Telecom sites and small network rooms run their equipment from 57 V DC, but their supply is 120 or 240 V AC. Installers need a 1U rectifier shelf: a fixed housing for a 19-inch rack that takes three plug-in rectifiers and a controller from the front. Mains, load cables, earth and signals connect at the rear. One failed feed must leave the other two rectifiers running. A rectifier must not plug in upside down, and comes out without tools while the rest work.

The rectifiers exist. Each is 115.2 x 38.3 mm, weighs 1.4 kg and ends 184 mm behind the shelf's front edge. It has a keying groove underneath, 40 mm right of centre, and a sprung latch on its left that needs an edge 10.4 mm back. Its fans blow rearward, and below 200 V it lowers its output to hold its mains current. The controller is 40 x 29.5 mm and weighs 0.3 kg; its front plate hangs below its body and takes one M3 screw. Sites use C13 mains cords, RJ45 link cables, three-wire alarm leads and 25 mm² load cables with right-angle M5 lugs.

The maker is a sheet-metal and electronics assembly shop. It buys hard press tools for metal parts only above about 5,000 pieces a year.

| Item | Target or limit |
|---|---|
| Volume | 3,000 shelves a year |
| Rack | 19-inch, 1U: 482.6 mm wide, holes 465.1 across and 31.75 up, 450 between posts, 44.45 pitch |
| Depth without cables | 290 mm at most |
| Empty mass | 1.8 kg at most |
| Sag with all units in, held at the front posts only | under 1 mm |
| Play round each unit | 0.3 to 0.8 mm a side |
| Plugging force | 100 N a rectifier |
| DC output | 28 A a rectifier, 84 A together, continuous |
| Mains | 10 A a feed at most; 5 mm creepage to DC |
| Heat carried out by air | 250 W at 15 K rise |
| Vents | stop a 6 mm rod |
| DC terminal nuts | withstand 3 Nm |

The designer's answer:

Positions are from the middle of the front edge of the body's underside: x to the right, y to the rear, z up.

## What the rack and the units leave me

1. **Height decides the sheet and the screws.** A 38.3 mm rectifier with about 0.5 mm play above and below needs 39.28 mm inside. Two sheets of 1.21 mm make the body 41.7 mm high. Pan heads of 2.4 mm above and below would bring it to 46.5 mm, over the 44.45 mm pitch. So the ten screws in the roof and the ten in the floor are countersunk and flush.

2. **The front posts carry everything.** Units of 45 N at 92 mm and a shelf of 15 N at about 130 mm give 6.1 Nm, or 3.05 Nm an ear. An open tray would have to resist this with its floor and walls alone. I close the box: dividers and rear panel tie floor to cover, and the cover's skirts lap the base's walls.

3. **Aluminium for the large sheets.** Base and cover use about 0.25 m² of sheet. In 5052 at 1.21 mm that is 0.82 kg. Steel, even at 0.8 mm, would be 1.6 kg and leave 0.2 kg for everything else.

4. **Steel ears, 2.28 mm thick.** The moment puts 3.05 Nm / 31.75 mm = 96 N on a rack screw, about 11.8 mm from the leg. Over half the ear's height that bends the steel to about 60 MPa. At 1.21 mm it would be about 230 MPa, and soft steel can yield below that. Legs and screw heads bring the 437 mm body to 446 mm, inside the 450 mm opening.

## Guiding four units into one mouth

5. **Three identical dividers at 125.7 mm pitch.** Each is a steel channel 9.5 mm wide, leaving bays of 116.2 mm. A fin folded from the web's window guides the unit on its left, and lips on the base's walls guide the outermost units. Fins and lips have tapered lead-ins.

6. **Latch, key and stops come out of the same sheets.** The rectifier's latch hooks behind the front edge of the divider's window. A tab lanced from the floor runs in the module's groove and meets an inverted module 44 mm in. Two more tabs stop the module at 184 mm, 2 mm before the connector's face. Only the latch holds the module, so it comes out without tools, and the other bays keep their feeds and the bars. Whether the contacts stand unplugging under load must be confirmed with the connector's maker.

7. **The controller rides high.** Four lanced runners hold it at z 10, level with the top of a front tab that takes its screw. Its connector's nose starts at z 11.6, so the plug clears the runners.

## Power behind the bays without blocking the air

8. **The backplane lies flat.** An upright board 30 mm high and 403 mm long would cover about 70 % of the air's section. Lying down, it leaves 18.9 mm free above the rectifier connectors.

9. **Load current stays off the board.** At 3.5 A/mm², 84 A needs 24 mm² of copper. In a 35 µm track that is 686 mm of width; even at ten times the density it is 69 mm, on a board 30 mm deep. I use two tinned copper bars, 1.52 mm thick. They step from 16 to 11 to 6 mm for 84, 56 and 28 A: 3.45, 3.35 and 3.07 A/mm². Fingers rise through the board and screw to the connectors.

10. **The bars are stacked.** Side by side with a 3 mm gap, the 11 mm lengths would reach y 235 and run into the rear standoffs at y 227. Stacked, they need one 0.5 mm film under them and one between them.

11. **Each feed stays in its own bay.** A fused C14 inlet behind each bay sends insulated line and neutral leads straight to crimped contacts in that bay's connector, so a failed feed stops only that rectifier. A full bay draws 1,600 W / 0.95 / 200 V = 8.4 A; on 120 V the rectifier derates to that current. Both poles have a T10A fuse in a drawer reached from the rear.

12. **The DC terminals sit behind the controller,** where no inlet is needed. A moulded housing holds each 16 mm upright in a 16.4 mm pocket, so the walls and a screw take the nut's torque: 3 Nm over about 25 mm is 120 N. A clear cover keeps tools off the nuts and leaves slots for the cables.

13. **Air leaves at the rear and both sides.** 250 W at 15 K needs 14 l/s. The rear panel has room for 162 vents of 5 x 5 mm, or 4,050 mm². Alone they would pass 3.4 m/s. With 55 in each side the area is 6,800 mm², the speed 2 m/s, and the pressure loss about a third.

14. **Earth goes through bare metal.** Each inlet has its own floor stud, with a second wire on to the connector, whose earth contact mates first. Four screws with toothed washers bond base and painted cover to the rear panel. That panel carries two M5 studs for the installer, set in so that they end at y 260.4.

## Making

- **Base, cover, rear panel:** turret punch and press brake, which suit 3,000 a year without hard tools. Bends have an inside radius of one thickness. The cover is powder coated, with its countersinks and the two bonding seats masked.
- **Dividers (9,000) and ears (6,000):** progressive dies. The ear is symmetrical, so one die serves both sides. Dividers are galvanised 0.91 mm steel with tapped collars.
- **Busbars:** punched, bent and tinned; the studs are pressed in later.
- **Terminal housing:** injection moulded in PBT-GF30 with 0.5° draft and melted-in inserts.
- **Films and terminal cover:** flame-retardant polycarbonate cut on steel-rule dies.
- **Backplane:** two-layer FR4, 1.6 mm.
- **Bought:** connectors, fused inlets, link sockets, alarm block, address switch, clinch hardware, lugs and screws.

## Assembly

1. Press standoffs, ear nuts and earth studs into the base; stick down the insulator.
2. Stack minus bar, separator and plus bar. Lower the terminal housing over the uprights, screw them in and press in the terminal studs.
3. Solder the connectors to the board, bring the bars up from below and screw on the fingers.
4. Screw this unit to the base, set to a gauge; the 3.6 mm board holes give the adjustment.
5. Fit the dividers, then the rear panel over their tails. The panel's bonding nuts go in before its earth studs, which would block the punch.
6. Screw the housing to the panel, snap in the inlets, connect leads and earth lugs.
7. Fit cover, ears, bonding screws, terminal nuts and terminal cover.
8. Test earth, insulation and each bay.

## Check against the brief

| Target | Verdict |
|---|---|
| 3,000 a year | met by the choice of processes; hard metal dies only for dividers and ears |
| Rack | met: 482.6 wide, ears 43.6 high, 446 between posts; the slots cover the standard holes |
| Depth 290 mm | met: 261.6 |
| Mass 1.8 kg | met by estimate, about 1.5; weigh the first shelf |
| Sag under 1 mm | to be tested |
| Play 0.3 to 0.8 mm | met: rectifier 0.5 at the sides and 0.49 in height; controller 0.65 and 0.5 |
| Plugging force 100 N | to be tested; two connector screws and their standoffs carry it |
| 28 and 84 A | strips at most 3.45 A/mm²; temperature at the studs and finger screws to be tested |
| Mains 10 A, creepage 5 mm | 8.4 A, met; 5.3 mm between mains and signal openings on the connector's face, whole path to be tested |
| 250 W at 15 K | to be tested with the rectifiers' fans |
| 6 mm rod | met: vents are 5 mm square |
| 3 Nm on DC nuts | to be tested |

**Trade-offs.** Beside the stud hole a bar has 11 mm of width left, 5 A/mm² if all 84 A crossed there; the lug takes part of the current before that line. In the same way a finger has 4.5 mm left beside its screw hole, 4.1 A/mm² for 28 A. A cabinet that covers the shelf's sides leaves only the rear vents. That one I can't accept yet: the air test must be repeated with the sides covered, and the buyer asked whether such cabinets are used. There are no flaps, so an empty bay needs a blank panel, screwed to the divider's face; the tapped hole is there, the panel is still to be drawn. The shelf itself can only be changed with its cords pulled.

design.py (build123d, millimetres) builds the pieces and their assembly, and ends with product, the parts list, where each made piece names the folder of its shop programs. Its other words: bodies: what moves as one, the first standing still; joins: how the copies of a body hold; cables: drawn only; order: each copy with the way it comes from, and how far; stands: false if it is held, hung or bolted down; mounted: what a wall, door or bench holds; carries: the load of its use; yearly: how many are made in a year; spec: the ratings, loads, sizes and flows of such a product; tools: tool points with their payload.

FILE: design.py
"""1U shelf for three 57 V rectifiers and a controller. The shelf's own zero: middle of the front edge of its underside."""
from build123d import *

BUS_VOLTS, BAY_AMPS = 57, 28  # for this a bay draws 8.4 A at 200 V; on 120 V its rectifier derates to that mains current

# Body. Every bend has an inside radius of one thickness.
WIDTH, DEPTH, HEIGHT = 437, 261.6, 41.7
T = 1.21
MID = HEIGHT / 2
SETBACK = 2 * T  # the roof begins behind the bends of the front returns
RETURN = 5
MOUTH = WIDTH - 2 * RETURN
SKIRT_FOOT, RETURN_TOP, WALL_TOP = 2, 39, 35.5
NEST = 0.25  # play a side from cover to base, and from base to rear panel
BASE_W, SIDE = WIDTH - 2 * (T + NEST), 2 * T + NEST  # a side is skirt, play and wall
TRAY_W, INSIDE_H = BASE_W - 2 * (T + NEST), HEIGHT - 2 * T

# Ears: rack 19, 1U (EIA-310); the slots take holes 465.1 across and 31.75 up, their lobes 25.4 up
PANEL_W, EAR_H, EAR_LEG, EAR_T, EAR_R = 482.6, 43.6, 49, 2.28, 1.5
EAR_W = (PANEL_W - WIDTH) / 2
SLOT_L, SLOT_W, SLOT_X, LOBE_BLEND = 10.8, 6.4, 15.1, 2
RACK_PITCH, LOBE_PITCH = 31.75, 25.4
LIFT = (EAR_H - HEIGHT) / 2  # the ears stand a little above and below the body
EAR_HOLES = [(11.5, 0), (40, -7), (40, 7)]  # y, z

# Dividers and bays. A divider's web is on its right, and its face is folded from the web's whole height.
BAY_PITCH, FIRST_WEB = 125.7, -158.4
DIVIDER_W, DIVIDER_T, DIVIDER_HOLE = 9.5, 0.91, 5
FACE_H, FACE_R, SLIT_PITCH, SLIT_W, SLIT_L, WEB_FRONT = 35, 1, 14.5, 1.5, 3, 3.5
FLANGE_END, TAIL_L, TAIL_H, PILOT_D = 145, 12, 10, 4  # a tail runs on into the rear panel and holds up the open box
WINDOW_Y, WINDOW_L, WINDOW_H, WINDOW_R = 73, 130, 30, 0.7  # the module's latch hooks behind the window's front edge
FIN_ROOT, FIN_LEAD = 3, 21  # a fin folded out of the window guides the next bay's module
WEB_X = [FIRST_WEB + i * BAY_PITCH for i in range(3)]
BAY_W = BAY_PITCH - DIVIDER_W
BAY_X = [x + BAY_W / 2 for x in WEB_X]
GUIDE_X, GUIDE_END, GUIDE_LEAD = BAY_X[-1] + BAY_W / 2, 180, 12  # a lip folded in from each wall guides the outer units
STOP_Y, STOP_L, STOP_H, STOP_OFF = 184, 6, 7, 50  # two lanced stops a bay
STOPS = [(x + side * STOP_OFF, STOP_Y + STOP_L / 2) for x in BAY_X for side in (-1, 1)]
KEY_Y, KEY_L, KEY_H, KEY_OFF = 50, 12, 4, 40  # a lanced key runs in a groove under the module, and stops one that is upside down
KEYS = [(x + KEY_OFF, KEY_Y) for x in BAY_X]

# Controller slot: the unit slides over the tab onto four lanced runners, and its front is screwed to the tab
TAB_X = (FIRST_WEB - DIVIDER_W - GUIDE_X) / 2
TAB_W, TAB_H, TAB_R, TAB_HOLE = 32, 10, 2.5, 6.6
TAB_SLOT, RELIEF_W, RELIEF_L = 15, 1.5, 4
RUNNER_L, RUNNER_W, RUNNER_H, RUNNER_GAUGE = 17, 5, TAB_H - T, 16
RUNNERS = [(TAB_X + side * RUNNER_GAUGE / 2, y) for y in (50, 150) for side in (-1, 1)]
FIN_L, FIN_Z = WINDOW_L - 2 * RELIEF_W, WINDOW_H / 2 - FIN_ROOT

# Screws and their holes
M3, M4, M3_CLEAR, M4_CLEAR, M3_CLINCH, M4_CLINCH, STUD_D = 3, 4, 3.4, 4.5, 4.2, 5.4, 5
SINK_D, SINK_HOLE, SINK_HEAD, SINK_L, COLLAR_H = 5.5, 3.9, 0.9, 5, 1
ROW_Y, REAR_Y, REAR_X = (22, 121), 255, (-119, -50, 19, 209)
SIDE_Y = 110
LIGHT_L, LIGHT_H, LIGHT_Y = 50, 25, (SIDE_Y - 35, SIDE_Y + 35)  # windows lighten the base's walls where the skirts double them
SCREW_XY = [(x - DIVIDER_HOLE, y) for x in WEB_X for y in ROW_Y] + [(x, REAR_Y) for x in REAR_X]

# Bought connectors: width, depth, height, and the y of the mating face
SOCKET_D, SOCKET_H, SOCKET_Y, NOSE_L = 19, 12, STOP_Y + 2, 6
RECTIFIER_W, CONTROLLER_W, CONTROLLER_NOSE = 84, 36, 8  # the controller's low nose keeps its plug above the runners
FOOT_IN, FOOT_Y, FOOT_H = 3.5, 14.5, 4  # each end is screwed through the board into a standoff
DC_X, DC_BOSS, DC_THREAD = (-30, -18), 0.5, 8  # minus and plus, tapped M4 from the rear
MAINS_PITCH = 7
MAINS_X = [24 + i * MAINS_PITCH for i in (-1, 0, 1)]  # neutral, earth and line, crimped to their wires
LINK, LINK_X, LINK_Y = (16, 18, 13.5), (-63.5, -45), 250.6
LINK_DEPTH, LINK_CATCH = 14, 8.5  # RJ45: from the plug's stop to the mouth, and to the latch's catch
SWITCH, SWITCH_X = (9.2, 15, 9), -78.7
ALARM, ALARM_X, ALARM_Y = (12.4, 12, 13), -92, 251
# Their tails (x, y, d) about the middle of the mating face, in the order of the pin numbers, and their plastic pegs
PITCH = 2.54
RECTIFIER_PINS, CONTROLLER_PINS = ([((i - (ways - 1) / 2) * PITCH, 13, 0.7) for i in range(ways)] for ways in (9, 8))
LINK_PINS, LINK_PEGS = [((i - 3.5) * PITCH / 2, -16.5 + i % 2 * PITCH, 0.5) for i in range(8)], [(side * 5.7, -7.6, 3) for side in (-1, 1)]
SWITCH_PINS = [(i * PITCH, -5.6 - row * 3 * PITCH, 0.6) for row in (1, 0) for i in (-1, 0, 1)]
ALARM_PINS = [(i * 3.81, -9, 1) for i in (-1, 0, 1)]
PIN_PLAY, PEG_PLAY, PIN_L = 0.25, 0.1, 3
# What is soldered into the backplane: piece, x, y, tails, pegs
FITTED = ([("Rectifier connector", x, SOCKET_Y, RECTIFIER_PINS, []) for x in BAY_X]
          + [("Controller connector", TAB_X, SOCKET_Y, CONTROLLER_PINS, [])]
          + [("Link socket", x, LINK_Y, LINK_PINS, LINK_PEGS) for x in LINK_X]
          + [("Alarm block", ALARM_X, ALARM_Y, ALARM_PINS, []), ("Address switch", SWITCH_X, LINK_Y, SWITCH_PINS, [])])

# The backplane carries signals only; its tongue reaches the rear panel
BOARD_X, BOARD_Y, BOARD_T, BOARD_R, STANDOFF_D, STANDOFF_H = (-208, 195), (192, 222), 1.6, 1.5, M4_CLINCH, 8
TONGUE_X, TONGUE_END = (-100, -36), 247
BOARD_TOP = STANDOFF_H + BOARD_T
BLADE_Z = BOARD_TOP + SOCKET_H / 2
POST_HOLE, POST_PAD, POST_OFF, POST_Y = 3.6, 10, 28, 227  # the holes let the board be set to a gauge in the bays
SOCKET_POSTS = [(x + side * (w / 2 - FOOT_IN), SOCKET_Y + FOOT_Y)
                for places, w in ((BAY_X, RECTIFIER_W), ([TAB_X], CONTROLLER_W)) for x in places for side in (-1, 1)]
REAR_POSTS = [(x + POST_OFF, POST_Y) for x in BAY_X]
POSTS = SOCKET_POSTS + REAR_POSTS

# Rear panel, set in so that studs and terminals stay within the depth
PANEL_Y, CORNER_GAP, PORT_PLAY, TAIL_PLAY = 249.6, 1, 0.5, 0.3
DIVIDER_L = PANEL_Y + PORT_PLAY - SETBACK
TAIL_SLOTS = [(x - DIVIDER_T / 2, MID, DIVIDER_T + 2 * TAIL_PLAY, TAIL_H + 2 * TAIL_PLAY) for x in WEB_X]  # x, z, width, height

# Mains: a fused inlet for each bay snaps into the panel, and a bridge beside it takes the cord's tie
INLET_W, INLET_H, INLET_D, INLET_PLAY, BEZEL, BEZEL_RIM, BARB = 31.2, 27.2, 20, 0.15, 3, 2, 0.7  # a fused C14's cut-out is 31.5 x 27.5
INLET_X, EARTH_RISE = [x - 35.5 for x in BAY_X], 4
LEADS = [(-6, -5), (8, 0), (-6, 7)]  # x, z about the middle of its back: neutral, earth, line
TIE_L, TIE_W, TIE_H, TIE_OFF, TIE_Y = 36, 4, 2.8, 52, 257.6

# Air leaves by the rear panel and by both sides behind the bays, 40% of the section in all
VENT, VENT_PITCH, VENT_ROWS, VENT_TOP = 5, 6, 5, 33.1  # the middle of the top row
VENT_X = [x + 20.2 for x in INLET_X]
VENT_FIELDS = [(VENT_X[bay] + first * VENT_PITCH, columns, rows)  # x of the first column; short columns stand over ports and studs
               for bay, first, columns, rows in ((0, 0, 3, 5), (0, 3, 11, 2), (1, 0, 14, 5), (2, 0, 8, 5), (2, 8, 5, 3))]
SIDE_VENT_Y, SIDE_COLUMNS, WALL_LOW, WALL_REAR = 183.5, 11, 6, 247  # the base's walls are cut down behind the side vents

# Earth: two studs side by side for the installer's lug, a stud in the floor for each feed, and four bonding screws
EARTH_X, EARTH_Z, EARTH_PITCH = 196, 11, 16
EARTH_STUDS = [(EARTH_X + side * EARTH_PITCH / 2, EARTH_Z) for side in (-1, 1)]
FLOOR_STUDS = [(x + 27, 240) for x in INLET_X]
BOND_Y, BOND_OFF, BOND_NOTCH = 255.5, 8, (250, 18)  # the upper screws bite into the cover, the lower ones, in its notches, into the base
LUG_T, LUG_L, LUG_FAN, BARREL_D, BARREL_L, WIRE_D, WIRE_BEND = 0.8, 9, 35, 3.6, 8, 2.8, 10
WASHER_T, WAVE_T, TOOTHED_T, BOND_T = 1, 0.5, 0.6, 0.4

# Busbars, minus under plus, below the backplane. They widen with each bay's current, to 3.5 A/mm2 at most
BAR_T, BAR_WIDTHS, BAR_Z, FINGER_W = 1.52, (16, 11, 6), (2, 4.8), 9
BAR_W = BAR_WIDTHS[0]
FINGER_X = [[x + off for x in BAY_X] for off in DC_X]
FINGER_Y, FINGER_TOP = SOCKET_Y + SOCKET_D + DC_BOSS, BLADE_Z + 5
STRIP_Y, FINGER_WINDOW = FINGER_Y + 4.6, (23, 4, 1)  # the fingers rise through windows in the board: length, width, radius
BAR_Y, BAR_TOP, STUD_Z, BAR_SCREW_Z = 244.4, 34, 17, 28  # the upright that takes the lug
# Films under and between the bars: left, right, front, rear, and right and rear of the wide end
FILM_T, FILM_R = 0.5, 1
INSULATOR, SEPARATOR = (-202, 140, 203.7, 223.5, -120, 247.5), (-183, 128, 208.6, 222.6, -123, 227.6)

# DC terminals for right-angle lugs of 25 mm2, whose barrels stand 12 to 16 above the stud: housing and cover
TERMINAL_X, HOUSING_WALL, BARRIER, POCKET_W, HOUSING_H, HOUSING_Z, DRAFT = -182.5, 1.8, 2.4, BAR_W + 0.4, 33.2, 23.5, 0.5
POLE_PITCH = POCKET_W + BARRIER
POLE_X = [TERMINAL_X + side * POLE_PITCH / 2 for side in (-1, 1)]
HOUSING_W, HOUSING_Y, SPACER_L = POLE_PITCH + POCKET_W + 2 * HOUSING_WALL, BAR_Y - BAR_T, 8
HOUSING_OUT, BOSS_H = PANEL_Y + SPACER_L - HOUSING_Y, PANEL_Y - T - HOUSING_Y
BOSS_D, BOSS_X, BOSS_Z, RIB, INSERT_D, INSERT_HOLE, PUNCH_HOLE = 8, 25, 11.5, (4, 1.4), 4, 5.5, 8
SHIELD_W, SHIELD_H, SHIELD_T, SHIELD_R, CABLE_W, CABLE_RISE = 60, 36, 1.5, 3, 12.5, 12
CABLE_Z = STUD_Z + CABLE_RISE - MID
TOP_FLANGE_X = TERMINAL_X + HOUSING_W / 2 + PORT_PLAY  # the panel's top flange begins beside the housing
HOUSING_SCREWS = [(TERMINAL_X + u * BOSS_X, MID + v * BOSS_Z) for v in (-1, 1) for u in (-1, 1)]  # the upper two are the cover's spacers

# Openings of the rear panel (x, z, width, height)
PORTS = [(x, BOARD_TOP + h / 2, w + 2 * PORT_PLAY, h + 2 * PORT_PLAY)
         for places, (w, _, h) in ((LINK_X, LINK), ([SWITCH_X], SWITCH), ([ALARM_X], ALARM)) for x in places]
PORTS += [(x, MID, INLET_W + 2 * INLET_PLAY, INLET_H + 2 * INLET_PLAY) for x in INLET_X]
PORTS += [(TERMINAL_X, HOUSING_Z, HOUSING_W + 2 * PORT_PLAY, HOUSING_H + 2 * PORT_PLAY)]

ON = (Align.CENTER, Align.CENTER, Align.MIN)
UNDER = (Align.CENTER, Align.CENTER, Align.MAX)
FROM_EDGE = (Align.CENTER, Align.MIN)
FLIP = Rot(180, 0, 0)


def facing_side(side, x, y, z):
    """A place at x on the left (-1) or right (1), its z pointing outward, its x along the depth."""
    return Plane((side * x, y, z), x_dir=(0, 1, 0), z_dir=(side, 0, 0)).location


def facing_rear(x, y, z):
    return Plane((x, y, z), x_dir=(-1, 0, 0), z_dir=(0, 1, 0)).location


TOP_SCREWS = [Pos(x, y, HEIGHT) for x, y in SCREW_XY]
FLOOR_SCREWS = [Pos(x, y, 0) * FLIP for x, y in SCREW_XY]
SIDE_SCREWS = [facing_side(side, WIDTH / 2, SIDE_Y, MID) for side in (-1, 1)]
EAR_SCREWS = [facing_side(side, WIDTH / 2, y, MID + z) for side in (-1, 1) for y, z in EAR_HOLES]
BASE_BONDS = [facing_side(side, BASE_W / 2, BOND_Y, MID - BOND_OFF) for side in (-1, 1)]
COVER_BONDS = [facing_side(side, WIDTH / 2, BOND_Y, MID + BOND_OFF) for side in (-1, 1)]
BOND_NUTS = [facing_side(side, TRAY_W / 2, BOND_Y, MID + z) for z in (-BOND_OFF, BOND_OFF) for side in (-1, 1)]
LUGS = [[Pos(x, y, T + TOOTHED_T + i * LUG_T) * Rot(0, 0, fan - 90) for i, fan in enumerate((-LUG_FAN, LUG_FAN))] for x, y in FLOOR_STUDS]


def inward(places, depth):
    """The same places, depth further in and turned to face inward."""
    return [place * Pos(0, 0, -depth) * FLIP for place in places]


def channel(width, legs, t):
    """U section by its outside sizes: the back on y = 0, the legs toward +y."""
    with BuildSketch() as s:
        RectangleRounded(width, 2 * legs, 2 * t, align=FROM_EDGE)
        offset(amount=-t, mode=Mode.SUBTRACT)
        Rectangle(width, legs, align=FROM_EDGE, mode=Mode.INTERSECT)
    return s.sketch


def angle(along_x, along_y, t):
    """L section by its outside sizes, its heel at the origin."""
    with BuildSketch() as s:
        RectangleRounded(3 * along_x, 3 * along_y, 2 * t, align=Align.MIN)
        offset(amount=-t, mode=Mode.SUBTRACT)
        Rectangle(along_x, along_y, align=Align.MIN, mode=Mode.INTERSECT)
    return s.sketch


def holes(places, d, depth):
    with Locations(*places):
        Cylinder(d / 2, depth, align=UNDER, mode=Mode.SUBTRACT)


def countersinks(places, t=T):
    with Locations(*places):
        CounterSinkHole(SINK_HOLE / 2, SINK_D / 2, t, 90)


def collars(places, t):
    """Drawn collars, tapped M3, standing on the sheet at the places. With about four turns of thread they take 0.5 Nm."""
    with Locations(*places):
        Cylinder((M3 + t) / 2, COLLAR_H, align=ON)
    holes([place * Pos(0, 0, COLLAR_H) for place in places], M3, COLLAR_H + t)


def lances(places, length, height):
    """Tabs along the depth, cut from the floor on three sides and turned upright."""
    with Locations(*places):
        Box(height, length, T, align=(Align.MIN, Align.CENTER, Align.MIN), mode=Mode.SUBTRACT)
        Box(T, length, height + T / 2, align=ON)


def straps(places, length, width, top):
    """Strips cut from the sheet along the places' x, and raised until their upper faces follow the points."""
    with BuildPart() as strap:
        with BuildSketch(Plane.XZ):
            Polygon(*[(x, z - T) for x, z in top], *top[::-1], align=None)
        extrude(amount=width / 2, both=True)
    with Locations(*places):
        Box(length, width, T, align=UNDER, mode=Mode.SUBTRACT)
        add(strap.part)


def vents(first, columns, rows):
    with Locations((first, VENT_TOP)), GridLocations(VENT_PITCH, VENT_PITCH, columns, rows, align=(Align.MIN, Align.MAX)):
        Rectangle(VENT, VENT)


def make_base():
    with BuildPart() as p:
        with BuildSketch(Plane.XZ.offset(-GUIDE_END)):  # along the bays the walls have lips
            RectangleRounded(BASE_W, WALL_TOP, 2 * T, align=FROM_EDGE)
            offset(amount=-T, mode=Mode.SUBTRACT)
            with Locations((0, WALL_TOP)):
                Rectangle(2 * GUIDE_X, 2 * T, mode=Mode.SUBTRACT)
        extrude(amount=GUIDE_END - SETBACK)
        with BuildSketch(Plane.XY.offset(WALL_TOP).shift_origin((0, SETBACK, WALL_TOP))):  # their lead-ins
            Polygon((-MOUTH / 2, 0), (MOUTH / 2, 0), (GUIDE_X, GUIDE_LEAD), (-GUIDE_X, GUIDE_LEAD), align=None)
        extrude(amount=-T, mode=Mode.SUBTRACT)
        for start, end, height in ((GUIDE_END, WALL_REAR, WALL_LOW), (WALL_REAR, DEPTH, WALL_TOP)):
            with BuildSketch(Plane.XZ.offset(-end)):
                add(channel(BASE_W, height, T))
            extrude(amount=end - start)
        with BuildSketch(Plane.YZ), Locations(*[(y, WALL_TOP / 2) for y in LIGHT_Y]):
            Rectangle(LIGHT_L, LIGHT_H)
        extrude(amount=BASE_W / 2, both=True, mode=Mode.SUBTRACT)
        with BuildSketch():  # the floor runs on to the front between the cover's returns
            Rectangle(MOUTH, SETBACK, align=FROM_EDGE)
            with Locations((TAB_X, 0)):
                Rectangle(TAB_W, SETBACK, align=FROM_EDGE, mode=Mode.SUBTRACT)
        extrude(amount=T)
        with BuildSketch(Plane.YZ.offset(TAB_X)):  # controller tab
            add(angle(RELIEF_L, TAB_H, T))
        extrude(amount=TAB_W / 2, both=True)
        fillet(p.edges().filter_by(Axis.Y).filter_by_position(Axis.Z, TAB_H, TAB_H + T), TAB_R)
        with BuildSketch():
            with Locations((TAB_X, 0)), GridLocations(TAB_W + RELIEF_W, 0, 2, 1):
                SlotOverall(2 * RELIEF_L, RELIEF_W, rotation=90)
            with Locations((TAB_X, 0)):
                Rectangle(TAB_SLOT, SETBACK, align=FROM_EDGE)
        extrude(amount=SETBACK, mode=Mode.SUBTRACT)
        collars([facing_rear(TAB_X, T, TAB_HOLE)] + inward(SIDE_SCREWS, SIDE), T)
        root = -RUNNER_L / 2  # a runner's rear end is free, so it draws in as it rises
        straps([Pos(x, y, T) * Rot(0, 0, 90) for x, y in RUNNERS], RUNNER_L, RUNNER_W,
               [(root, 0), (root + RUNNER_H, RUNNER_H), (-root - RUNNER_H * (2 ** 0.5 - 1), RUNNER_H)])
        lances(STOPS, STOP_L, STOP_H)
        lances(KEYS, KEY_L, KEY_H)
        countersinks(FLOOR_SCREWS)
        holes([(x, y, T) for x, y in POSTS], STANDOFF_D, T)
        holes([(x, y, T) for x, y in FLOOR_STUDS], STUD_D, T)
        holes(EAR_SCREWS, M4_CLINCH, SIDE)
        holes(BASE_BONDS + COVER_BONDS, M3_CLEAR, SIDE)
    return p.part


def make_cover():
    with BuildPart() as p:
        with BuildSketch(Plane((0, SETBACK, HEIGHT), x_dir=(1, 0, 0), z_dir=(0, 1, 0))):
            add(channel(WIDTH, HEIGHT - SKIRT_FOOT, T))
        extrude(amount=DEPTH - SETBACK)
        with BuildSketch(Plane.XY.offset(SKIRT_FOOT)):  # front returns
            add(channel(WIDTH, 2 * SETBACK, T))
            Rectangle(MOUTH, T, align=FROM_EDGE, mode=Mode.SUBTRACT)
        extrude(amount=RETURN_TOP - SKIRT_FOOT)
        with BuildSketch(Plane.YZ):
            vents(SIDE_VENT_Y, SIDE_COLUMNS, VENT_ROWS)
            with Locations(BOND_NOTCH):
                Rectangle(DEPTH, HEIGHT, align=(Align.MIN, Align.MAX))
        extrude(amount=WIDTH / 2, both=True, mode=Mode.SUBTRACT)
        countersinks(TOP_SCREWS + SIDE_SCREWS)
        holes(EAR_SCREWS, M4_CLEAR, T)
        holes(COVER_BONDS, M3_CLEAR, T)
    return p.part

def make_divider():
    t = DIVIDER_T
    with BuildPart() as p:
        with BuildSketch():  # face
            add(angle(DIVIDER_W, WEB_FRONT, t))
        extrude(amount=FACE_H / 2, both=True)
        fillet(p.edges().filter_by(Axis.Y).group_by(Axis.X)[-1], FACE_R)
        with BuildSketch(Plane.XZ):
            with Locations((DIVIDER_W, 0)), GridLocations(0, SLIT_PITCH, 1, 2):
                Rectangle(2 * SLIT_L, SLIT_W)
        extrude(amount=-t, mode=Mode.SUBTRACT)
        with BuildSketch(Plane((0, WEB_FRONT, 0), x_dir=(0, 0, 1), z_dir=(0, 1, 0))):
            add(channel(INSIDE_H, DIVIDER_W, t))
        extrude(amount=FLANGE_END - WEB_FRONT)
        with Locations((0, FLANGE_END, 0)):
            Box(t, DIVIDER_L - FLANGE_END, TAIL_H, align=(Align.MIN, Align.MIN, Align.CENTER))
        with BuildSketch(Plane.YZ):
            with Locations((WINDOW_Y, 0)):
                RectangleRounded(WINDOW_L, WINDOW_H, WINDOW_R)
            with Locations((DIVIDER_L - TAIL_L / 2, 0)):
                Circle(PILOT_D / 2)
        extrude(amount=t, mode=Mode.SUBTRACT)
        with BuildSketch(Plane((0, WINDOW_Y, -FIN_Z), x_dir=(1, 0, 0), z_dir=(0, 1, 0))):  # fin
            add(angle(DIVIDER_W, FIN_ROOT, t))
        extrude(amount=FIN_L / 2, both=True)
        with BuildSketch(Plane((0, WINDOW_Y - FIN_L / 2, -FIN_Z))):  # its lead-in starts at the bend
            Polygon((2 * t, 0), (DIVIDER_W, 0), (DIVIDER_W, FIN_LEAD), align=None)
        extrude(amount=-t, mode=Mode.SUBTRACT)
        flanges = [turn * Pos(0, 0, t - INSIDE_H / 2) for turn in (Rot(), FLIP)]
        collars([Pos(DIVIDER_HOLE, y - SETBACK) * f for y in ROW_Y for f in flanges] + [facing_rear(DIVIDER_HOLE, t, 0)], t)
    return p.part


def make_ear():
    with BuildPart() as p:
        with BuildSketch():
            add(angle(EAR_W, EAR_LEG, EAR_T))
        extrude(amount=EAR_H / 2, both=True)
        fillet(p.edges().filter_by(Axis.Y).group_by(Axis.X)[-1] + p.edges().filter_by(Axis.X).group_by(Axis.Y)[-1], EAR_R)
        with BuildSketch(Plane.XZ.shift_origin((SLOT_X, 0, 0))) as slots:
            with GridLocations(0, RACK_PITCH / 2, 1, 3):
                SlotOverall(SLOT_L, SLOT_W)
            with GridLocations(0, LOBE_PITCH, 1, 2):
                Circle(SLOT_W / 2)
            fillet([v for v in slots.vertices() if abs(abs(v.Y) - LOBE_PITCH / 2) < 1], LOBE_BLEND)
        extrude(amount=-EAR_T, mode=Mode.SUBTRACT)
        holes([facing_side(1, EAR_T, y, z) for y, z in EAR_HOLES], M4_CLEAR, EAR_T)
    return p.part


def make_rear_panel():
    front, legs = PANEL_Y - T, DEPTH - PANEL_Y + T
    with BuildPart() as p:
        with BuildSketch(Plane((0, front, MID), x_dir=(0, 0, -1), z_dir=(1, 0, 0))):  # top and bottom flanges
            add(channel(INSIDE_H, legs, T))
        extrude(amount=TRAY_W / 2 - 2 * T - CORNER_GAP, both=True)
        with Locations((TOP_FLANGE_X, front, HEIGHT - T)):  # room for the terminal housing
            Box(WIDTH, legs, 2 * T + CORNER_GAP, align=(Align.MAX, Align.MIN, Align.MAX), mode=Mode.SUBTRACT)
        with BuildSketch(Plane((0, front, MID))):  # end tabs
            add(channel(TRAY_W, legs, T))
        extrude(amount=INSIDE_H / 2 - 2 * T - CORNER_GAP, both=True)
        with BuildSketch(Plane.XZ.offset(-PANEL_Y)):
            for x, z, w, h in PORTS + TAIL_SLOTS:
                with Locations((x, z)):
                    Rectangle(w, h)
            for field in VENT_FIELDS:
                vents(*field)
        extrude(amount=T, mode=Mode.SUBTRACT)
        holes([facing_rear(x, PANEL_Y, z) for x, z in EARTH_STUDS], STUD_D, T)
        holes([facing_rear(x, PANEL_Y, z) for x, z in HOUSING_SCREWS], M3_CLEAR, T)
        holes(BOND_NUTS, M3_CLINCH, T)
        collars(inward(TOP_SCREWS[-len(REAR_X):] + FLOOR_SCREWS[-len(REAR_X):], 2 * T), T)
        end = TIE_L / 2
        straps([(x + TIE_OFF, TIE_Y, 2 * T) for x in INLET_X], TIE_L, TIE_W, [(-end, 0), (TIE_H - end, TIE_H), (end - TIE_H, TIE_H), (end, 0)])
    return p.part


def span(left, right, front, rear):
    with Locations((left, front)):
        Rectangle(right - left, rear - front, align=Align.MIN)


def make_backplane():
    with BuildPart() as p:
        with BuildSketch() as s:
            span(*BOARD_X, *BOARD_Y)
            span(*TONGUE_X, BOARD_Y[0], TONGUE_END)
            with Locations(*REAR_POSTS):
                Rectangle(POST_PAD, POST_PAD)
            fillet(s.vertices(), BOARD_R)
            with Locations(*[(x + sum(DC_X) / 2, FINGER_Y + BAR_T / 2) for x in BAY_X]):
                RectangleRounded(*FINGER_WINDOW, mode=Mode.SUBTRACT)
            with Locations(*POSTS):
                Circle(POST_HOLE / 2, mode=Mode.SUBTRACT)
            for _, x, y, pins, pegs in FITTED:
                for group, play in ((pins, PIN_PLAY), (pegs, PEG_PLAY)):
                    for size in {d for _, _, d in group}:
                        with Locations(*[(x + u, y + v) for u, v, d in group if d == size]):
                            Circle((size + play) / 2, mode=Mode.SUBTRACT)
        extrude(amount=BOARD_T)
    return p.part


def make_film(left, right, front, rear, wide_right, wide_rear):
    with BuildPart() as p:
        with BuildSketch() as s:
            span(left, right, front, rear)
            span(left, wide_right, front, wide_rear)
            fillet(s.vertices(), FILM_R)
        extrude(amount=FILM_T)
    return p.part


def make_insulator():
    return make_film(*INSULATOR)


def make_separator():
    return make_film(*SEPARATOR)


def make_busbar(pole):
    """A finger rises to each rectifier connector, and the upright into the terminal housing."""
    x, z = POLE_X[pole], BAR_Z[pole]
    with BuildPart() as p:
        with BuildSketch(Plane.XY.offset(z)):
            for finger, width in zip(FINGER_X[pole], BAR_WIDTHS):
                span(x - BAR_W / 2, finger + FINGER_W / 2, STRIP_Y, STRIP_Y + width)
        extrude(amount=BAR_T)
        with BuildSketch(*[Plane((finger, FINGER_Y, z), x_dir=(0, 1, 0), z_dir=(1, 0, 0)) for finger in FINGER_X[pole]]):
            add(angle(STRIP_Y - FINGER_Y, FINGER_TOP - z, BAR_T))
        extrude(amount=FINGER_W / 2, both=True)
        with BuildSketch(Plane((x, BAR_Y, z), x_dir=(0, -1, 0), z_dir=(-1, 0, 0))):
            add(angle(BAR_Y - STRIP_Y, BAR_TOP - z, BAR_T))
        extrude(amount=BAR_W / 2, both=True)
        holes([facing_rear(finger, FINGER_Y + BAR_T, BLADE_Z) for finger in FINGER_X[pole]], M4_CLEAR, BAR_T)
        holes([facing_rear(x, BAR_Y, STUD_Z)], STUD_D, BAR_T)
        countersinks([facing_rear(x, BAR_Y, BAR_SCREW_Z)], BAR_T)
    return p.part


def make_minus_busbar():
    return make_busbar(0)


def make_plus_busbar():
    return make_busbar(1)


def bar_slots():
    """The ways by which the uprights enter the terminal housing from below."""
    with BuildPart() as p:
        with BuildSketch(Plane.XY.offset(-HOUSING_WALL)):
            with Locations((0, HOUSING_Z - MID - HOUSING_H / 2)), GridLocations(POLE_PITCH, 0, 2, 1):
                Rectangle(POCKET_W + 0.5, 3.5 * HOUSING_WALL)
        extrude(amount=HOUSING_WALL + BAR_T + TAIL_PLAY, taper=3)
    return p.part


def make_terminal_housing():
    """The uprights are screwed to its back wall at z = 0, and its pockets' walls take the nuts' torque. Four bosses bear on the rear panel."""
    poles = (-POLE_PITCH / 2, POLE_PITCH / 2)
    with BuildPart() as p:
        with BuildSketch():
            with Locations((0, HOUSING_Z - MID)):
                RectangleRounded(HOUSING_W, HOUSING_H, HOUSING_WALL)
            with GridLocations(2 * BOSS_X - BOSS_D / 2, 2 * BOSS_Z, 2, 2):
                SlotCenterToCenter(BOSS_D / 2, BOSS_D)
        extrude(amount=-HOUSING_WALL)
        with BuildSketch(Plane.XY.shift_origin((0, HOUSING_Z - MID))):
            RectangleRounded(HOUSING_W, HOUSING_H, HOUSING_WALL)
        extrude(amount=HOUSING_OUT, taper=DRAFT)
        with BuildSketch(Plane.XY.shift_origin((0, HOUSING_Z - MID))):
            with GridLocations(POLE_PITCH, 0, 2, 1):
                RectangleRounded(POCKET_W, HOUSING_H - 2 * HOUSING_WALL, HOUSING_WALL / 2)
        extrude(amount=HOUSING_OUT, taper=-DRAFT, mode=Mode.SUBTRACT)
        with BuildSketch():
            with GridLocations(2 * BOSS_X, 2 * BOSS_Z, 2, 2):
                Circle(BOSS_D / 2)
        extrude(amount=BOSS_H, taper=DRAFT)
        with BuildSketch():
            with GridLocations(2 * BOSS_X - BOSS_D - RIB[0] / 4, 2 * BOSS_Z, 2, 2):
                Rectangle(*RIB)
        extrude(amount=BOSS_H, taper=DRAFT)
        with BuildSketch():
            with Locations(*[(x, BAR_SCREW_Z - MID) for x in poles]):
                Circle(BOSS_D / 2)
        extrude(amount=-INSERT_HOLE - HOUSING_WALL, taper=DRAFT)
        add(bar_slots(), mode=Mode.SUBTRACT)
        holes([(x - TERMINAL_X, z - MID, BOSS_H) for x, z in HOUSING_SCREWS] + [(x, BAR_SCREW_Z - MID) for x in poles], INSERT_D, INSERT_HOLE)
        holes([(x, STUD_Z - MID) for x in poles], PUNCH_HOLE, HOUSING_WALL)  # the studs are pressed in through these
    return p.part


def make_terminal_cover():
    with BuildPart() as p:
        with BuildSketch():
            RectangleRounded(SHIELD_W, SHIELD_H, SHIELD_R)
            with Locations((0, SHIELD_H / 2)), GridLocations(POLE_PITCH, 0, 2, 1):
                SlotCenterToCenter(SHIELD_H - 2 * CABLE_Z, CABLE_W, rotation=90, mode=Mode.SUBTRACT)
            with Locations((0, BOSS_Z)), GridLocations(2 * BOSS_X, 0, 2, 1):
                Circle(M3_CLEAR / 2, mode=Mode.SUBTRACT)
        extrude(amount=SHIELD_T)
    return p.part


def make_mains_inlet():
    """IEC 60320 C14 on its side, its bezel on z = 0: recess 24.25 x 16.3, pins 2 x 4, 14 apart, earth 4 off and 3 longer."""
    mouth = Pos(-5.5, 0, BEZEL) * Rot(0, 0, 90)
    with BuildPart() as p:
        Box(INLET_W, INLET_H, INLET_D, align=UNDER)
        Box(INLET_W + 2 * BEZEL_RIM, INLET_H + 2 * BEZEL_RIM, BEZEL, align=ON)
        with BuildSketch(Plane.YZ.shift_origin((0, 0, -T))):  # barbs behind the panel
            Polygon((-INLET_H / 2 - BARB, 0), (-INLET_H / 2, -5), (INLET_H / 2, -5), (INLET_H / 2 + BARB, 0), align=None)
        extrude(amount=6, both=True)
        with BuildSketch(mouth) as recess:
            Rectangle(24.25, 16.3)
            chamfer(recess.vertices().group_by(Axis.Y)[-1], 4.5)
        extrude(amount=-17, mode=Mode.SUBTRACT)
        with Locations(mouth * Pos(0, 16.3 / 2, -2)):  # notch for the latch of a locking cord
            Box(5, 2, 3, align=UNDER, mode=Mode.SUBTRACT)
        for x, side, length in ((-MAINS_PITCH, -1, 12), (MAINS_PITCH, -1, 12), (0, 1, 15)):
            with Locations(mouth * Pos(x, side * EARTH_RISE / 2, -17)):
                Box(2, 4, length, align=ON)
        with BuildSketch(Plane.XY.offset(BEZEL)):  # the seam round the fuse drawer
            with Locations((9.8, 0)):
                Rectangle(11, 26)
                Rectangle(10, 25, mode=Mode.SUBTRACT)
        extrude(amount=-1, mode=Mode.SUBTRACT)
    return p.part


# Bought connectors for the board: each stands on z = 0, with its mating face on y = 0
def tails(pins):
    for size in {d for _, _, d in pins}:
        with Locations(*[(x, y) for x, y, d in pins if d == size]):
            Cylinder(size / 2, PIN_L, align=UNDER)


def make_receptacle(width, nose_h, pins, dc=(), mains=()):
    """Blind-mate receptacle with a funnel for the module's guide pin, and a foot, at each end."""
    feet = [(side * (width / 2 - FOOT_IN), FOOT_Y, FOOT_H) for side in (-1, 1)]
    with BuildPart() as p:
        with Locations((0, SOCKET_D, SOCKET_H / 2)):
            Box(width, SOCKET_D - NOSE_L, SOCKET_H, align=(Align.CENTER, Align.MAX, Align.CENTER))
        with Locations(Plane.XZ * Pos(0, SOCKET_H / 2)):
            Box(width, nose_h, NOSE_L, align=UNDER)
            with GridLocations(width - 2 * FOOT_IN, 0, 2, 1):
                CounterSinkHole(1.5, 3, 9, 60)
            with Locations(*[(x, 0) for x, _, _ in pins]):
                Box(1, 1, 6, align=UNDER, mode=Mode.SUBTRACT)
            for x in [*dc, *mains]:
                with Locations((x, 0)):
                    Box(2, nose_h - 3, 9, align=UNDER, mode=Mode.SUBTRACT)
        with Locations(*feet):
            Box(2 * FOOT_IN, 2 * (SOCKET_D - FOOT_Y), SOCKET_H, align=ON, mode=Mode.SUBTRACT)
        holes(feet, POST_HOLE, FOOT_H)
        for x in dc:
            with Locations(facing_rear(x, SOCKET_D + DC_BOSS, SOCKET_H / 2)):
                Cylinder(FINGER_W / 2, DC_BOSS, align=UNDER)
                Hole(M4 / 2, DC_THREAD)
        tails(pins)
    return p.part


def make_link_socket():
    """RJ45 jack (IEC 60603-7), latch upward."""
    with BuildPart() as p:
        Box(*LINK, align=(Align.CENTER, Align.MAX, Align.MIN))
        for w, h, lip in ((11.9, 6.85, 0), (6.25, 8.4, 0), (4, 10.2, 0), (6.25, 10.2, LINK_DEPTH - LINK_CATCH)):
            with Locations((0, -lip, 2.2)):
                Box(w, LINK_DEPTH - lip, h, align=(Align.CENTER, Align.MAX, Align.MIN), mode=Mode.SUBTRACT)
        tails(LINK_PINS + LINK_PEGS)
    return p.part


def make_alarm_block():
    """Push-in terminals, each with its release slot above the wire."""
    with BuildPart() as p:
        Box(*ALARM, align=(Align.CENTER, Align.MAX, Align.MIN))
        holes([facing_rear(x, 0, 4) for x, _, _ in ALARM_PINS], 2.6, 8)
        with Locations(*[facing_rear(x, 0, 9) for x, _, _ in ALARM_PINS]):
            Box(2.6, 2, 4, align=UNDER, mode=Mode.SUBTRACT)
        tails(ALARM_PINS)
    return p.part


def make_address_switch():
    """Three piano keys: two set the shelf's number, the third ends the bus in the last shelf of a chain."""
    with BuildPart() as p:
        Box(*SWITCH, align=(Align.CENTER, Align.MAX, Align.MIN))
        with Locations(*[facing_rear(x, 0, 3.5) for x, _, _ in SWITCH_PINS[:3]]):
            Box(1.6, 4, 3, align=UNDER, mode=Mode.SUBTRACT)
        tails(SWITCH_PINS)
    return p.part


# Standard fasteners. Clinched heads lie flush in the sheet; they, their grooves and the knurls are left plain
def cross_recess(top):
    with BuildSketch(Plane.XY.offset(top)) as s:
        Rectangle(2.8, 0.7)
        Rectangle(0.7, 2.8)
    extrude(s.sketch, amount=-0.7, mode=Mode.SUBTRACT)


def make_flat_screw():
    """Its head is undercut, so that it clamps in thin sheet."""
    with BuildPart() as p:
        Cone(SINK_D / 2 - SINK_HEAD, SINK_D / 2, SINK_HEAD, align=UNDER)
        Cylinder(M3 / 2, SINK_L, align=UNDER)
        cross_recess(0)
    return p.part


def make_pan_screw(thread, length, head=5.6, height=2.4):
    with BuildPart() as p:
        Cylinder(head / 2, height, align=ON)
        fillet(p.edges().sort_by(Axis.Z)[-1], height / 2)
        Cylinder(thread / 2, length, align=UNDER)
        cross_recess(height)
    return p.part


def make_spacer():
    with BuildPart() as p:
        with BuildSketch():
            RegularPolygon(5.5 / 2, 6, major_radius=False)
        extrude(amount=SPACER_L)
        Cylinder(M3 / 2, 6, align=UNDER)
        holes([(0, 0, SPACER_L)], M3, 6)
    return p.part


def make_ear_screw():
    with BuildPart() as p:
        Cylinder(7.6 / 2, 2.2, align=ON)
        fillet(p.edges().sort_by(Axis.Z)[-1], 1.9)
        Cylinder(M4 / 2, 8, align=UNDER)
        with BuildSketch(Plane.XY.offset(2.2)):
            RegularPolygon(2.5 / 2, 6, major_radius=False)
        extrude(amount=-1.3, mode=Mode.SUBTRACT)
    return p.part


def make_ring(outside, bore, height, align=ON):
    with BuildPart() as p:
        Cylinder(outside / 2, height, align=align)
        Hole(bore / 2)
    return p.part


def make_clinch_nut(thread, shank, outside, height):
    with BuildPart() as p:
        Cylinder(outside / 2, height, align=ON)
        Cylinder(shank / 2, 0.9, align=UNDER)
        Hole(thread / 2)
    return p.part


def make_stud():
    with BuildPart() as p:
        Cylinder(STUD_D / 2, 12, align=ON)
        chamfer(p.edges().sort_by(Axis.Z)[-1], 0.6)
    return p.part


def make_nut():
    with BuildPart() as p:
        with BuildSketch():
            RegularPolygon(8 / 2, 6, major_radius=False)
            Circle(STUD_D / 2, mode=Mode.SUBTRACT)
        extrude(amount=4.7)
    return p.part


def make_toothed_washer(outside, bore, height):
    with BuildPart() as p:
        with BuildSketch():
            Circle(outside / 2)
            Circle(bore / 2, mode=Mode.SUBTRACT)
            with PolarLocations(outside / 2, 8):
                Rectangle(outside / 4, outside / 7, mode=Mode.SUBTRACT)
        extrude(amount=height)
    return p.part


def make_earth_lug():
    with BuildPart() as p:
        with BuildSketch():
            Circle(10 / 2)
            Rectangle(LUG_L, BARREL_D - LUG_T, align=(Align.MIN, Align.CENTER))
            Circle(5.3 / 2, mode=Mode.SUBTRACT)
        extrude(amount=LUG_T)
        with Locations((LUG_L, 0)):
            Cylinder(BARREL_D / 2, BARREL_L, align=ON)
    return p.part


if __name__ == "__main__":
    shelf = Pos(0, 0, LIFT)
    divider, ear, inlet, link = make_divider(), make_ear(), make_mains_inlet(), make_link_socket()
    receptacle = make_receptacle(RECTIFIER_W, SOCKET_H, RECTIFIER_PINS, DC_X, MAINS_X)
    flat_screw, ear_screw, stud, nut = make_flat_screw(), make_ear_screw(), make_stud(), make_nut()
    pan_screw, foot_screw, finger_screw = make_pan_screw(M3, 6), make_pan_screw(M3, 10), make_pan_screw(M4, 8, 8, 3.1)

    ear_nut, bond_nut = make_clinch_nut(M4, M4_CLINCH, 7.9, 2), make_clinch_nut(M3, M3_CLINCH, 6.3, 1.5)
    standoff, insert, spacer = make_ring(STANDOFF_D, M3, STANDOFF_H), make_ring(INSERT_D, M3, 4, UNDER), make_spacer()
    washer, wave_washer, finger_washer = make_ring(10, 5.3, WASHER_T), make_ring(10, 5.3, WAVE_T), make_ring(9, 4.3, WAVE_T)
    toothed_washer, bond_washer, lug = make_toothed_washer(10, 5.3, TOOTHED_T), make_toothed_washer(6, 3.2, BOND_T), make_earth_lug()
    fingers = [shelf * facing_rear(x, FINGER_Y + BAR_T, BLADE_Z) for pole in FINGER_X for x in pole]
    poles = [shelf * facing_rear(x, BAR_Y, STUD_Z) for x in POLE_X]
    uprights = [shelf * facing_rear(x, BAR_Y, BAR_SCREW_Z) for x in POLE_X]
    bosses = [shelf * facing_rear(x, PANEL_Y, z) for x, z in HOUSING_SCREWS]
    earths = [shelf * facing_rear(x, PANEL_Y, z) for x, z in EARTH_STUDS] + [shelf * Pos(x, y, T) for x, y in FLOOR_STUDS]
    assembly = Compound(children=[
        shelf * make_base(),  # Base-1
        shelf * make_cover(),  # Cover-1
        *[shelf * Pos(x, SETBACK, MID) * Rot(0, 180, 0) * divider for x in WEB_X],  # Divider
        *[shelf * Pos(side * WIDTH / 2, 0, MID) * Rot(0, 90 - side * 90, 0) * ear for side in (-1, 1)],  # Ear
        shelf * make_rear_panel(),  # Rear panel-1
        shelf * Pos(0, 0, T) * make_insulator(),  # Insulator-1
        shelf * Pos(0, 0, STANDOFF_H) * make_backplane(),  # Backplane-1
        *[shelf * Pos(x, SOCKET_Y, BOARD_TOP) * receptacle for x in BAY_X],  # Rectifier connector
        shelf * Pos(TAB_X, SOCKET_Y, BOARD_TOP) * make_receptacle(CONTROLLER_W, CONTROLLER_NOSE, CONTROLLER_PINS),  # Controller connector-1
        *[shelf * facing_rear(x, PANEL_Y, MID) * inlet for x in INLET_X],  # Mains inlet
        *[shelf * Pos(x, LINK_Y, BOARD_TOP) * link for x in LINK_X],  # Link socket
        shelf * Pos(ALARM_X, ALARM_Y, BOARD_TOP) * make_alarm_block(),  # Alarm block-1
        shelf * Pos(SWITCH_X, LINK_Y, BOARD_TOP) * make_address_switch(),  # Address switch-1
        shelf * make_minus_busbar(),  # Minus busbar-1
        shelf * Pos(0, 0, BAR_Z[0] + BAR_T) * make_separator(),  # Separator-1
        shelf * make_plus_busbar(),  # Plus busbar-1
        *[place * finger_washer for place in fingers],  # Finger washer
        *[place * Pos(0, 0, WAVE_T) * finger_screw for place in fingers],  # Finger screw
        *[place * flat_screw for place in uprights],  # Upright screw
        *[place * Pos(0, 0, -BAR_T) * stud for place in poles],  # Terminal stud
        *[place * washer for place in poles],  # Terminal washer
        *[place * Pos(0, 0, WASHER_T) * wave_washer for place in poles],  # Spring washer
        *[place * Pos(0, 0, WASHER_T + WAVE_T) * nut for place in poles],  # Terminal nut
        shelf * facing_rear(TERMINAL_X, HOUSING_Y, MID) * make_terminal_housing(),  # Terminal housing-1
        *[place * Pos(0, 0, -t) * insert for places, t in ((bosses, T), (uprights, BAR_T)) for place in places],  # Insert
        *[place * pan_screw for place in bosses[:2]],  # Housing screw
        *[place * spacer for place in bosses[2:]],  # Spacer
        shelf * facing_rear(TERMINAL_X, PANEL_Y + SPACER_L, MID) * make_terminal_cover(),  # Terminal cover-1
        *[place * Pos(0, 0, SPACER_L + SHIELD_T) * pan_screw for place in bosses[2:]],  # Terminal cover screw
        *[place * Pos(0, 0, -T) * stud for place in earths],  # Earth stud
        *[place * toothed_washer for place in earths],  # Toothed washer
        *[shelf * place * lug for pair in LUGS for place in pair],  # Earth lug
        *[place * Pos(0, 0, TOOTHED_T + lugs * LUG_T) * nut for place, lugs in zip(earths, (0, 0, 2, 2, 2))],  # Earth nut
        *[shelf * place * bond_nut for place in inward(BOND_NUTS, T)],  # Bond nut
        *[shelf * place * bond_washer for place in BASE_BONDS + COVER_BONDS],  # Bond washer
        *[shelf * place * Pos(0, 0, BOND_T) * pan_screw for place in BASE_BONDS + COVER_BONDS],  # Bond screw
        *[shelf * Pos(x, y) * standoff for x, y in POSTS],  # Standoff
        *[shelf * Pos(x, y, BOARD_TOP + FOOT_H) * foot_screw for x, y in SOCKET_POSTS],  # Connector screw
        *[shelf * Pos(x, y, BOARD_TOP) * pan_screw for x, y in REAR_POSTS],  # Board screw
        *[shelf * place * flat_screw for place in TOP_SCREWS],  # Top screw
        *[shelf * place * flat_screw for place in FLOOR_SCREWS],  # Floor screw
        *[shelf * place * flat_screw for place in SIDE_SCREWS],  # Side screw
        *[shelf * place * ear_nut for place in inward(EAR_SCREWS, SIDE)],  # Ear nut
        *[shelf * place * Pos(0, 0, EAR_T) * ear_screw for place in EAR_SCREWS],  # Ear screw
    ])


def copies(name, last, first=1):
    return [f"{name}-{i}" for i in range(first, last + 1)]


def put(names, way, travel=20):
    return {"put": names, "from": way, "travel": travel}


def thread(d, start, end, male=False):
    return {"male": male, "d": d, "pitch": {M3: 0.5, M4: 0.7}[d], "from": start, "to": end}


def wire(colour, *through):
    return {"d": WIRE_D, "finish": f"{colour} plastic", "through": [["shelf", point + Vector(0, 0, LIFT), way] for point, way in through]}


def feed(bay_x, inlet_x, lugs):
    """The inlet's leads of 1.5 mm2: neutral and line to the bay's connector, earth to the floor stud, and from there a wire to the connector."""
    neutral, earth, line = (Vector(inlet_x + x, PANEL_Y - INLET_D, MID + z) for x, z in LEADS)
    contacts = [Vector(bay_x + x, SOCKET_Y + SOCKET_D, BLADE_Z) for x in MAINS_X]
    barrels = [(lug * Pos(LUG_L, 0, BARREL_L)).position for lug in lugs]
    turn = Vector(WIRE_BEND, -WIRE_BEND)
    return [wire(colour, (lead, FRONT), (lead + turn, RIGHT), (Vector(contact.X - WIRE_BEND, (lead + turn).Y, lead.Z), RIGHT), (contact, FRONT))
            for colour, lead, contact in (("blue", neutral, contacts[0]), ("brown", line, contacts[2]))] + [
        wire("green-yellow", (earth, FRONT), (earth + turn * 0.6, RIGHT), (barrels[0], BELOW)),
        wire("green-yellow", (barrels[1], ABOVE), (barrels[1] + turn * 0.8 + Vector(0, 0, WIRE_BEND), RIGHT), (contacts[1], FRONT))]


ABOVE, BELOW, FRONT, REAR, LEFT, RIGHT = [0, 0, 1], [0, 0, -1], [0, -1, 0], [0, 1, 0], [-1, 0, 0], [1, 0, 0]
CONNECTORS = copies("Rectifier connector", 3) + copies("Link socket", 2) + ["Controller connector-1", "Alarm block-1", "Address switch-1"]
BUSBARS = ["Minus busbar-1", "Plus busbar-1"]
STEEL, MOULDED = {"material": "steel", "finish": "zinc steel"}, {"material": "PBT-GF30 V0", "finish": "black plastic"}
FLAT_SCREW = {"bought": "undercut countersunk screw M3x5, head 5.5 x 0.9, cross recess", **STEEL, "threads": [thread(M3, [0, 0, -SINK_HEAD], [0, 0, -SINK_L], True)]}
PAN_SCREW = {"bought": "ISO7045 M3x6"}

product = {
    "name": "1U DC rectifier shelf",
    "yearly": 3000,
    "pieces": {
        "Base": {"folder": "base", "material": "aluminium 5052-H32", "finish": "aluminium"},
        "Cover": {"folder": "cover", "material": "aluminium 5052-H32", "finish": "#e9ece8 paint"},
        "Divider": {"folder": "divider", "material": "galvanised steel DX51D", "finish": "zinc steel"},
        "Ear": {"folder": "ear", "material": "steel DC01", "finish": "zinc steel"},
        "Rear panel": {"folder": "rear_panel", "material": "aluminium 5052-H32", "finish": "aluminium"},
        "Insulator": {"folder": "insulator", "material": "PC V0", "finish": "black plastic"},
        "Separator": {"folder": "separator", "material": "PC V0", "finish": "black plastic"},
        "Backplane": {"folder": "backplane", "material": "FR4", "finish": "green plastic"},  # green solder mask
        "Minus busbar": {"folder": "minus_busbar", "material": "copper", "finish": "tin"},
        "Plus busbar": {"folder": "plus_busbar", "material": "copper", "finish": "tin"},
        "Terminal housing": {"folder": "terminal_housing", **MOULDED},
        "Terminal cover": {"folder": "terminal_cover", "material": "PC V0", "finish": "clear"},
        "Rectifier connector": {"bought": "drawer receptacle: 2 busbar contacts 35 A, 3 crimp contacts 250 V 16 A with earth first, 9 signal tails 3 A",
                                **MOULDED, "grams": 22,
                                "threads": [thread(M4, [x, SOCKET_D + DC_BOSS, SOCKET_H / 2], [x, SOCKET_D + DC_BOSS - DC_THREAD, SOCKET_H / 2]) for x in DC_X]},
        "Controller connector": {"bought": "right-angle receptacle, 8 ways 2.54, 100 V 3 A", **MOULDED, "grams": 5},
        "Mains inlet": {"bought": "IEC 60320 C14 inlet 250 V 10 A, snap-in, V-Lock, two-pole drawer with 2 fuses T10A H, insulated leads", "material": "PA6-GF30 V0", "finish": "black plastic", "grams": 18},
        "Link socket": {"bought": "RJ45 jack 8P8C, right-angle", **MOULDED, "grams": 3},
        "Alarm block": {"bought": "push-in terminal block, 3 ways 3.81, 160 V 8 A", "material": "PA6 V0", "finish": "green plastic", "grams": 3},
        "Address switch": {"bought": "piano DIP switch, 3 ways, 24 V 25 mA", "material": "PBT-GF30 V0", "finish": "red plastic", "grams": 1},
        "Terminal stud": {"bought": "STUD M5x12"}, "Earth stud": {"bought": "STUD M5x12"},
        "Terminal washer": {"bought": "ISO7089 M5"},
        "Spring washer": {"bought": "DIN137 M5"}, "Finger washer": {"bought": "DIN137 M4"},  # wave washers are drawn pressed flat
        "Toothed washer": {"bought": "DIN 6797 A toothed washer 5.3", **STEEL}, "Bond washer": {"bought": "DIN 6797 A toothed washer 3.2", **STEEL},
        "Earth lug": {"bought": "right-angle crimp ring terminal 5.3 for 1.5 mm2", "material": "copper", "finish": "tin"},
        "Terminal nut": {"bought": "ISO4032 M5"}, "Earth nut": {"bought": "ISO4032 M5"}, "Insert": {"bought": "INSERT M3x4"},
        "Standoff": {"bought": "self-clinching standoff 3.5M3 x 8, barrel 5.4", **STEEL, "threads": [thread(M3, [0, 0, STANDOFF_H], [0, 0, 0])]},
        "Spacer": {"bought": "hexagon spacer M3 x 8, male-female, with locking patch", **STEEL,
                   "threads": [thread(M3, [0, 0, 0], [0, 0, -6], True), thread(M3, [0, 0, SPACER_L], [0, 0, SPACER_L - 6])]},
        "Bond nut": {"bought": "CLINCH M3"}, "Ear nut": {"bought": "CLINCH M4"}, "Ear screw": {"bought": "ISO7380 M4x8", "finish": "zinc steel"},
        "Finger screw": {"bought": "ISO7045 M4x8"}, "Connector screw": {"bought": "ISO7045 M3x10"},
        "Terminal cover screw": PAN_SCREW, "Housing screw": PAN_SCREW, "Board screw": PAN_SCREW, "Bond screw": PAN_SCREW,
        "Top screw": FLAT_SCREW, "Floor screw": FLAT_SCREW, "Side screw": FLAT_SCREW, "Upright screw": FLAT_SCREW,
    },
    "bodies": {"shelf": ["Base-1"]},
    "joins": [[name, "Base-1", "press"] for name in copies("Standoff", len(POSTS)) + copies("Ear nut", len(EAR_SCREWS)) + copies("Earth stud", 5, 3)]
    + [[name, "Rear panel-1", "press"] for name in copies("Earth stud", 2) + copies("Bond nut", 4)]
    + [[name, bar, "press"] for name, bar in zip(copies("Terminal stud", 2), BUSBARS)]
    + [[name, "Terminal housing-1", "press"] for name in copies("Insert", 6)]
    + [[name, "Backplane-1", "solder"] for name in CONNECTORS]
    + [[name, "Rear panel-1", "snap"] for name in copies("Mains inlet", 3)]
    + [["Insulator-1", "Base-1", "glue"], ["Separator-1", BUSBARS[0], "glue"]],  # self-adhesive films
    # The wires go in with the inlets and lugs; their crimped contacts click into the connectors before the cover goes on
    "cables": [cable for bay in zip(BAY_X, INLET_X, LUGS) for cable in feed(*bay)],
    "order": [
        put(["Base-1"], ABOVE), put(copies("Standoff", len(POSTS)) + copies("Earth stud", 5, 3), BELOW),
        put(copies("Ear nut", 3), RIGHT), put(copies("Ear nut", 6, 4), LEFT),
        put(["Insulator-1"], ABOVE, 50),
        {"group": "housing", "steps": [put(["Terminal housing-1"], REAR), put(copies("Insert", 6), REAR)]},
        {"group": "bus", "steps": [*[put([name], ABOVE, 40) for name in (BUSBARS[0], "Separator-1", BUSBARS[1], "@housing")],
                                   put(copies("Upright screw", 2), REAR), put(copies("Terminal stud", 2), FRONT)]},
        {"group": "board", "steps": [put(["Backplane-1"], ABOVE), put(CONNECTORS, ABOVE), put(["@bus"], BELOW, 40),
                                     put(copies("Finger washer", 6), REAR), put(copies("Finger screw", 6), REAR)]},
        put(["@board"], ABOVE, 50), put(copies("Connector screw", len(SOCKET_POSTS)) + copies("Board screw", len(REAR_POSTS)), ABOVE, 40),
        {"put": copies("Divider", 3), "path": [[0, -12, 0], [0, 0, 50]]}, put(copies("Floor screw", 6), BELOW),
        {"group": "panel", "steps": [put(["Rear panel-1"], REAR), put(["Bond nut-1", "Bond nut-3"], RIGHT), put(["Bond nut-2", "Bond nut-4"], LEFT),
                                     put(copies("Earth stud", 2), FRONT)]},  # the studs last: they stand in the way of the nuts' punch
        put(["@panel"], REAR, 30), put(copies("Floor screw", 10, 7), BELOW),
        put(copies("Housing screw", 2) + copies("Spacer", 2), REAR), put(copies("Mains inlet", 3), REAR, 35),
        *[put(names, ABOVE, 45) for names in (copies("Toothed washer", 5, 3), copies("Earth lug", 6)[::2], copies("Earth lug", 6)[1::2], copies("Earth nut", 5, 3))],
        put(["Cover-1"], ABOVE, 50), put(copies("Top screw", len(TOP_SCREWS)), ABOVE),
        put(["Side screw-1", "Bond washer-1", "Bond washer-3", "Ear-1"], LEFT), put(["Side screw-2", "Bond washer-2", "Bond washer-4", "Ear-2"], RIGHT),
        put(copies("Ear screw", 3) + ["Bond screw-1", "Bond screw-3"], LEFT, 40), put(copies("Ear screw", 6, 4) + ["Bond screw-2", "Bond screw-4"], RIGHT, 40),
        put(copies("Terminal washer", 2) + copies("Toothed washer", 2), REAR), put(copies("Spring washer", 2), REAR),
        put(copies("Terminal nut", 2) + copies("Earth nut", 2), REAR),
        put(["Terminal cover-1"], REAR), put(copies("Terminal cover screw", 2), REAR),
    ],
    "stands": False,
    "mounted": copies("Ear", 2),
    "carries": [{"on": ["Base-1"], "newtons": 45}],  # three rectifiers and the controller
    "spec": {
        "size": [PANEL_W, DEPTH, EAR_H], "grams": 1400,
        "volts": 240, "watts": 4800,  # three feeds of 120 or 240 V go in; the watts are the 57 V output that passes through
        "mates": [["Ear-1", "rack 19 1U"], ["Mains inlet-1", "C14"], ["Link socket-1", "RJ45 jack"]],
        "swap": {"pull": FRONT, "grip": "Ear-1", "tools": True},  # the shelf itself is changed dead; only its modules are swapped live
        "air": {"in": FRONT, "watts": 250, "rise": 15},  # heat and fans are the rectifiers'; the shelf only passes their air
        "amps": {name: 3 * BAY_AMPS for name in BUSBARS},  # from the first bay to the stud; the narrower lengths beyond carry 56 and 28 A
        "live": {name: BUS_VOLTS for name in BUSBARS},
    },
}
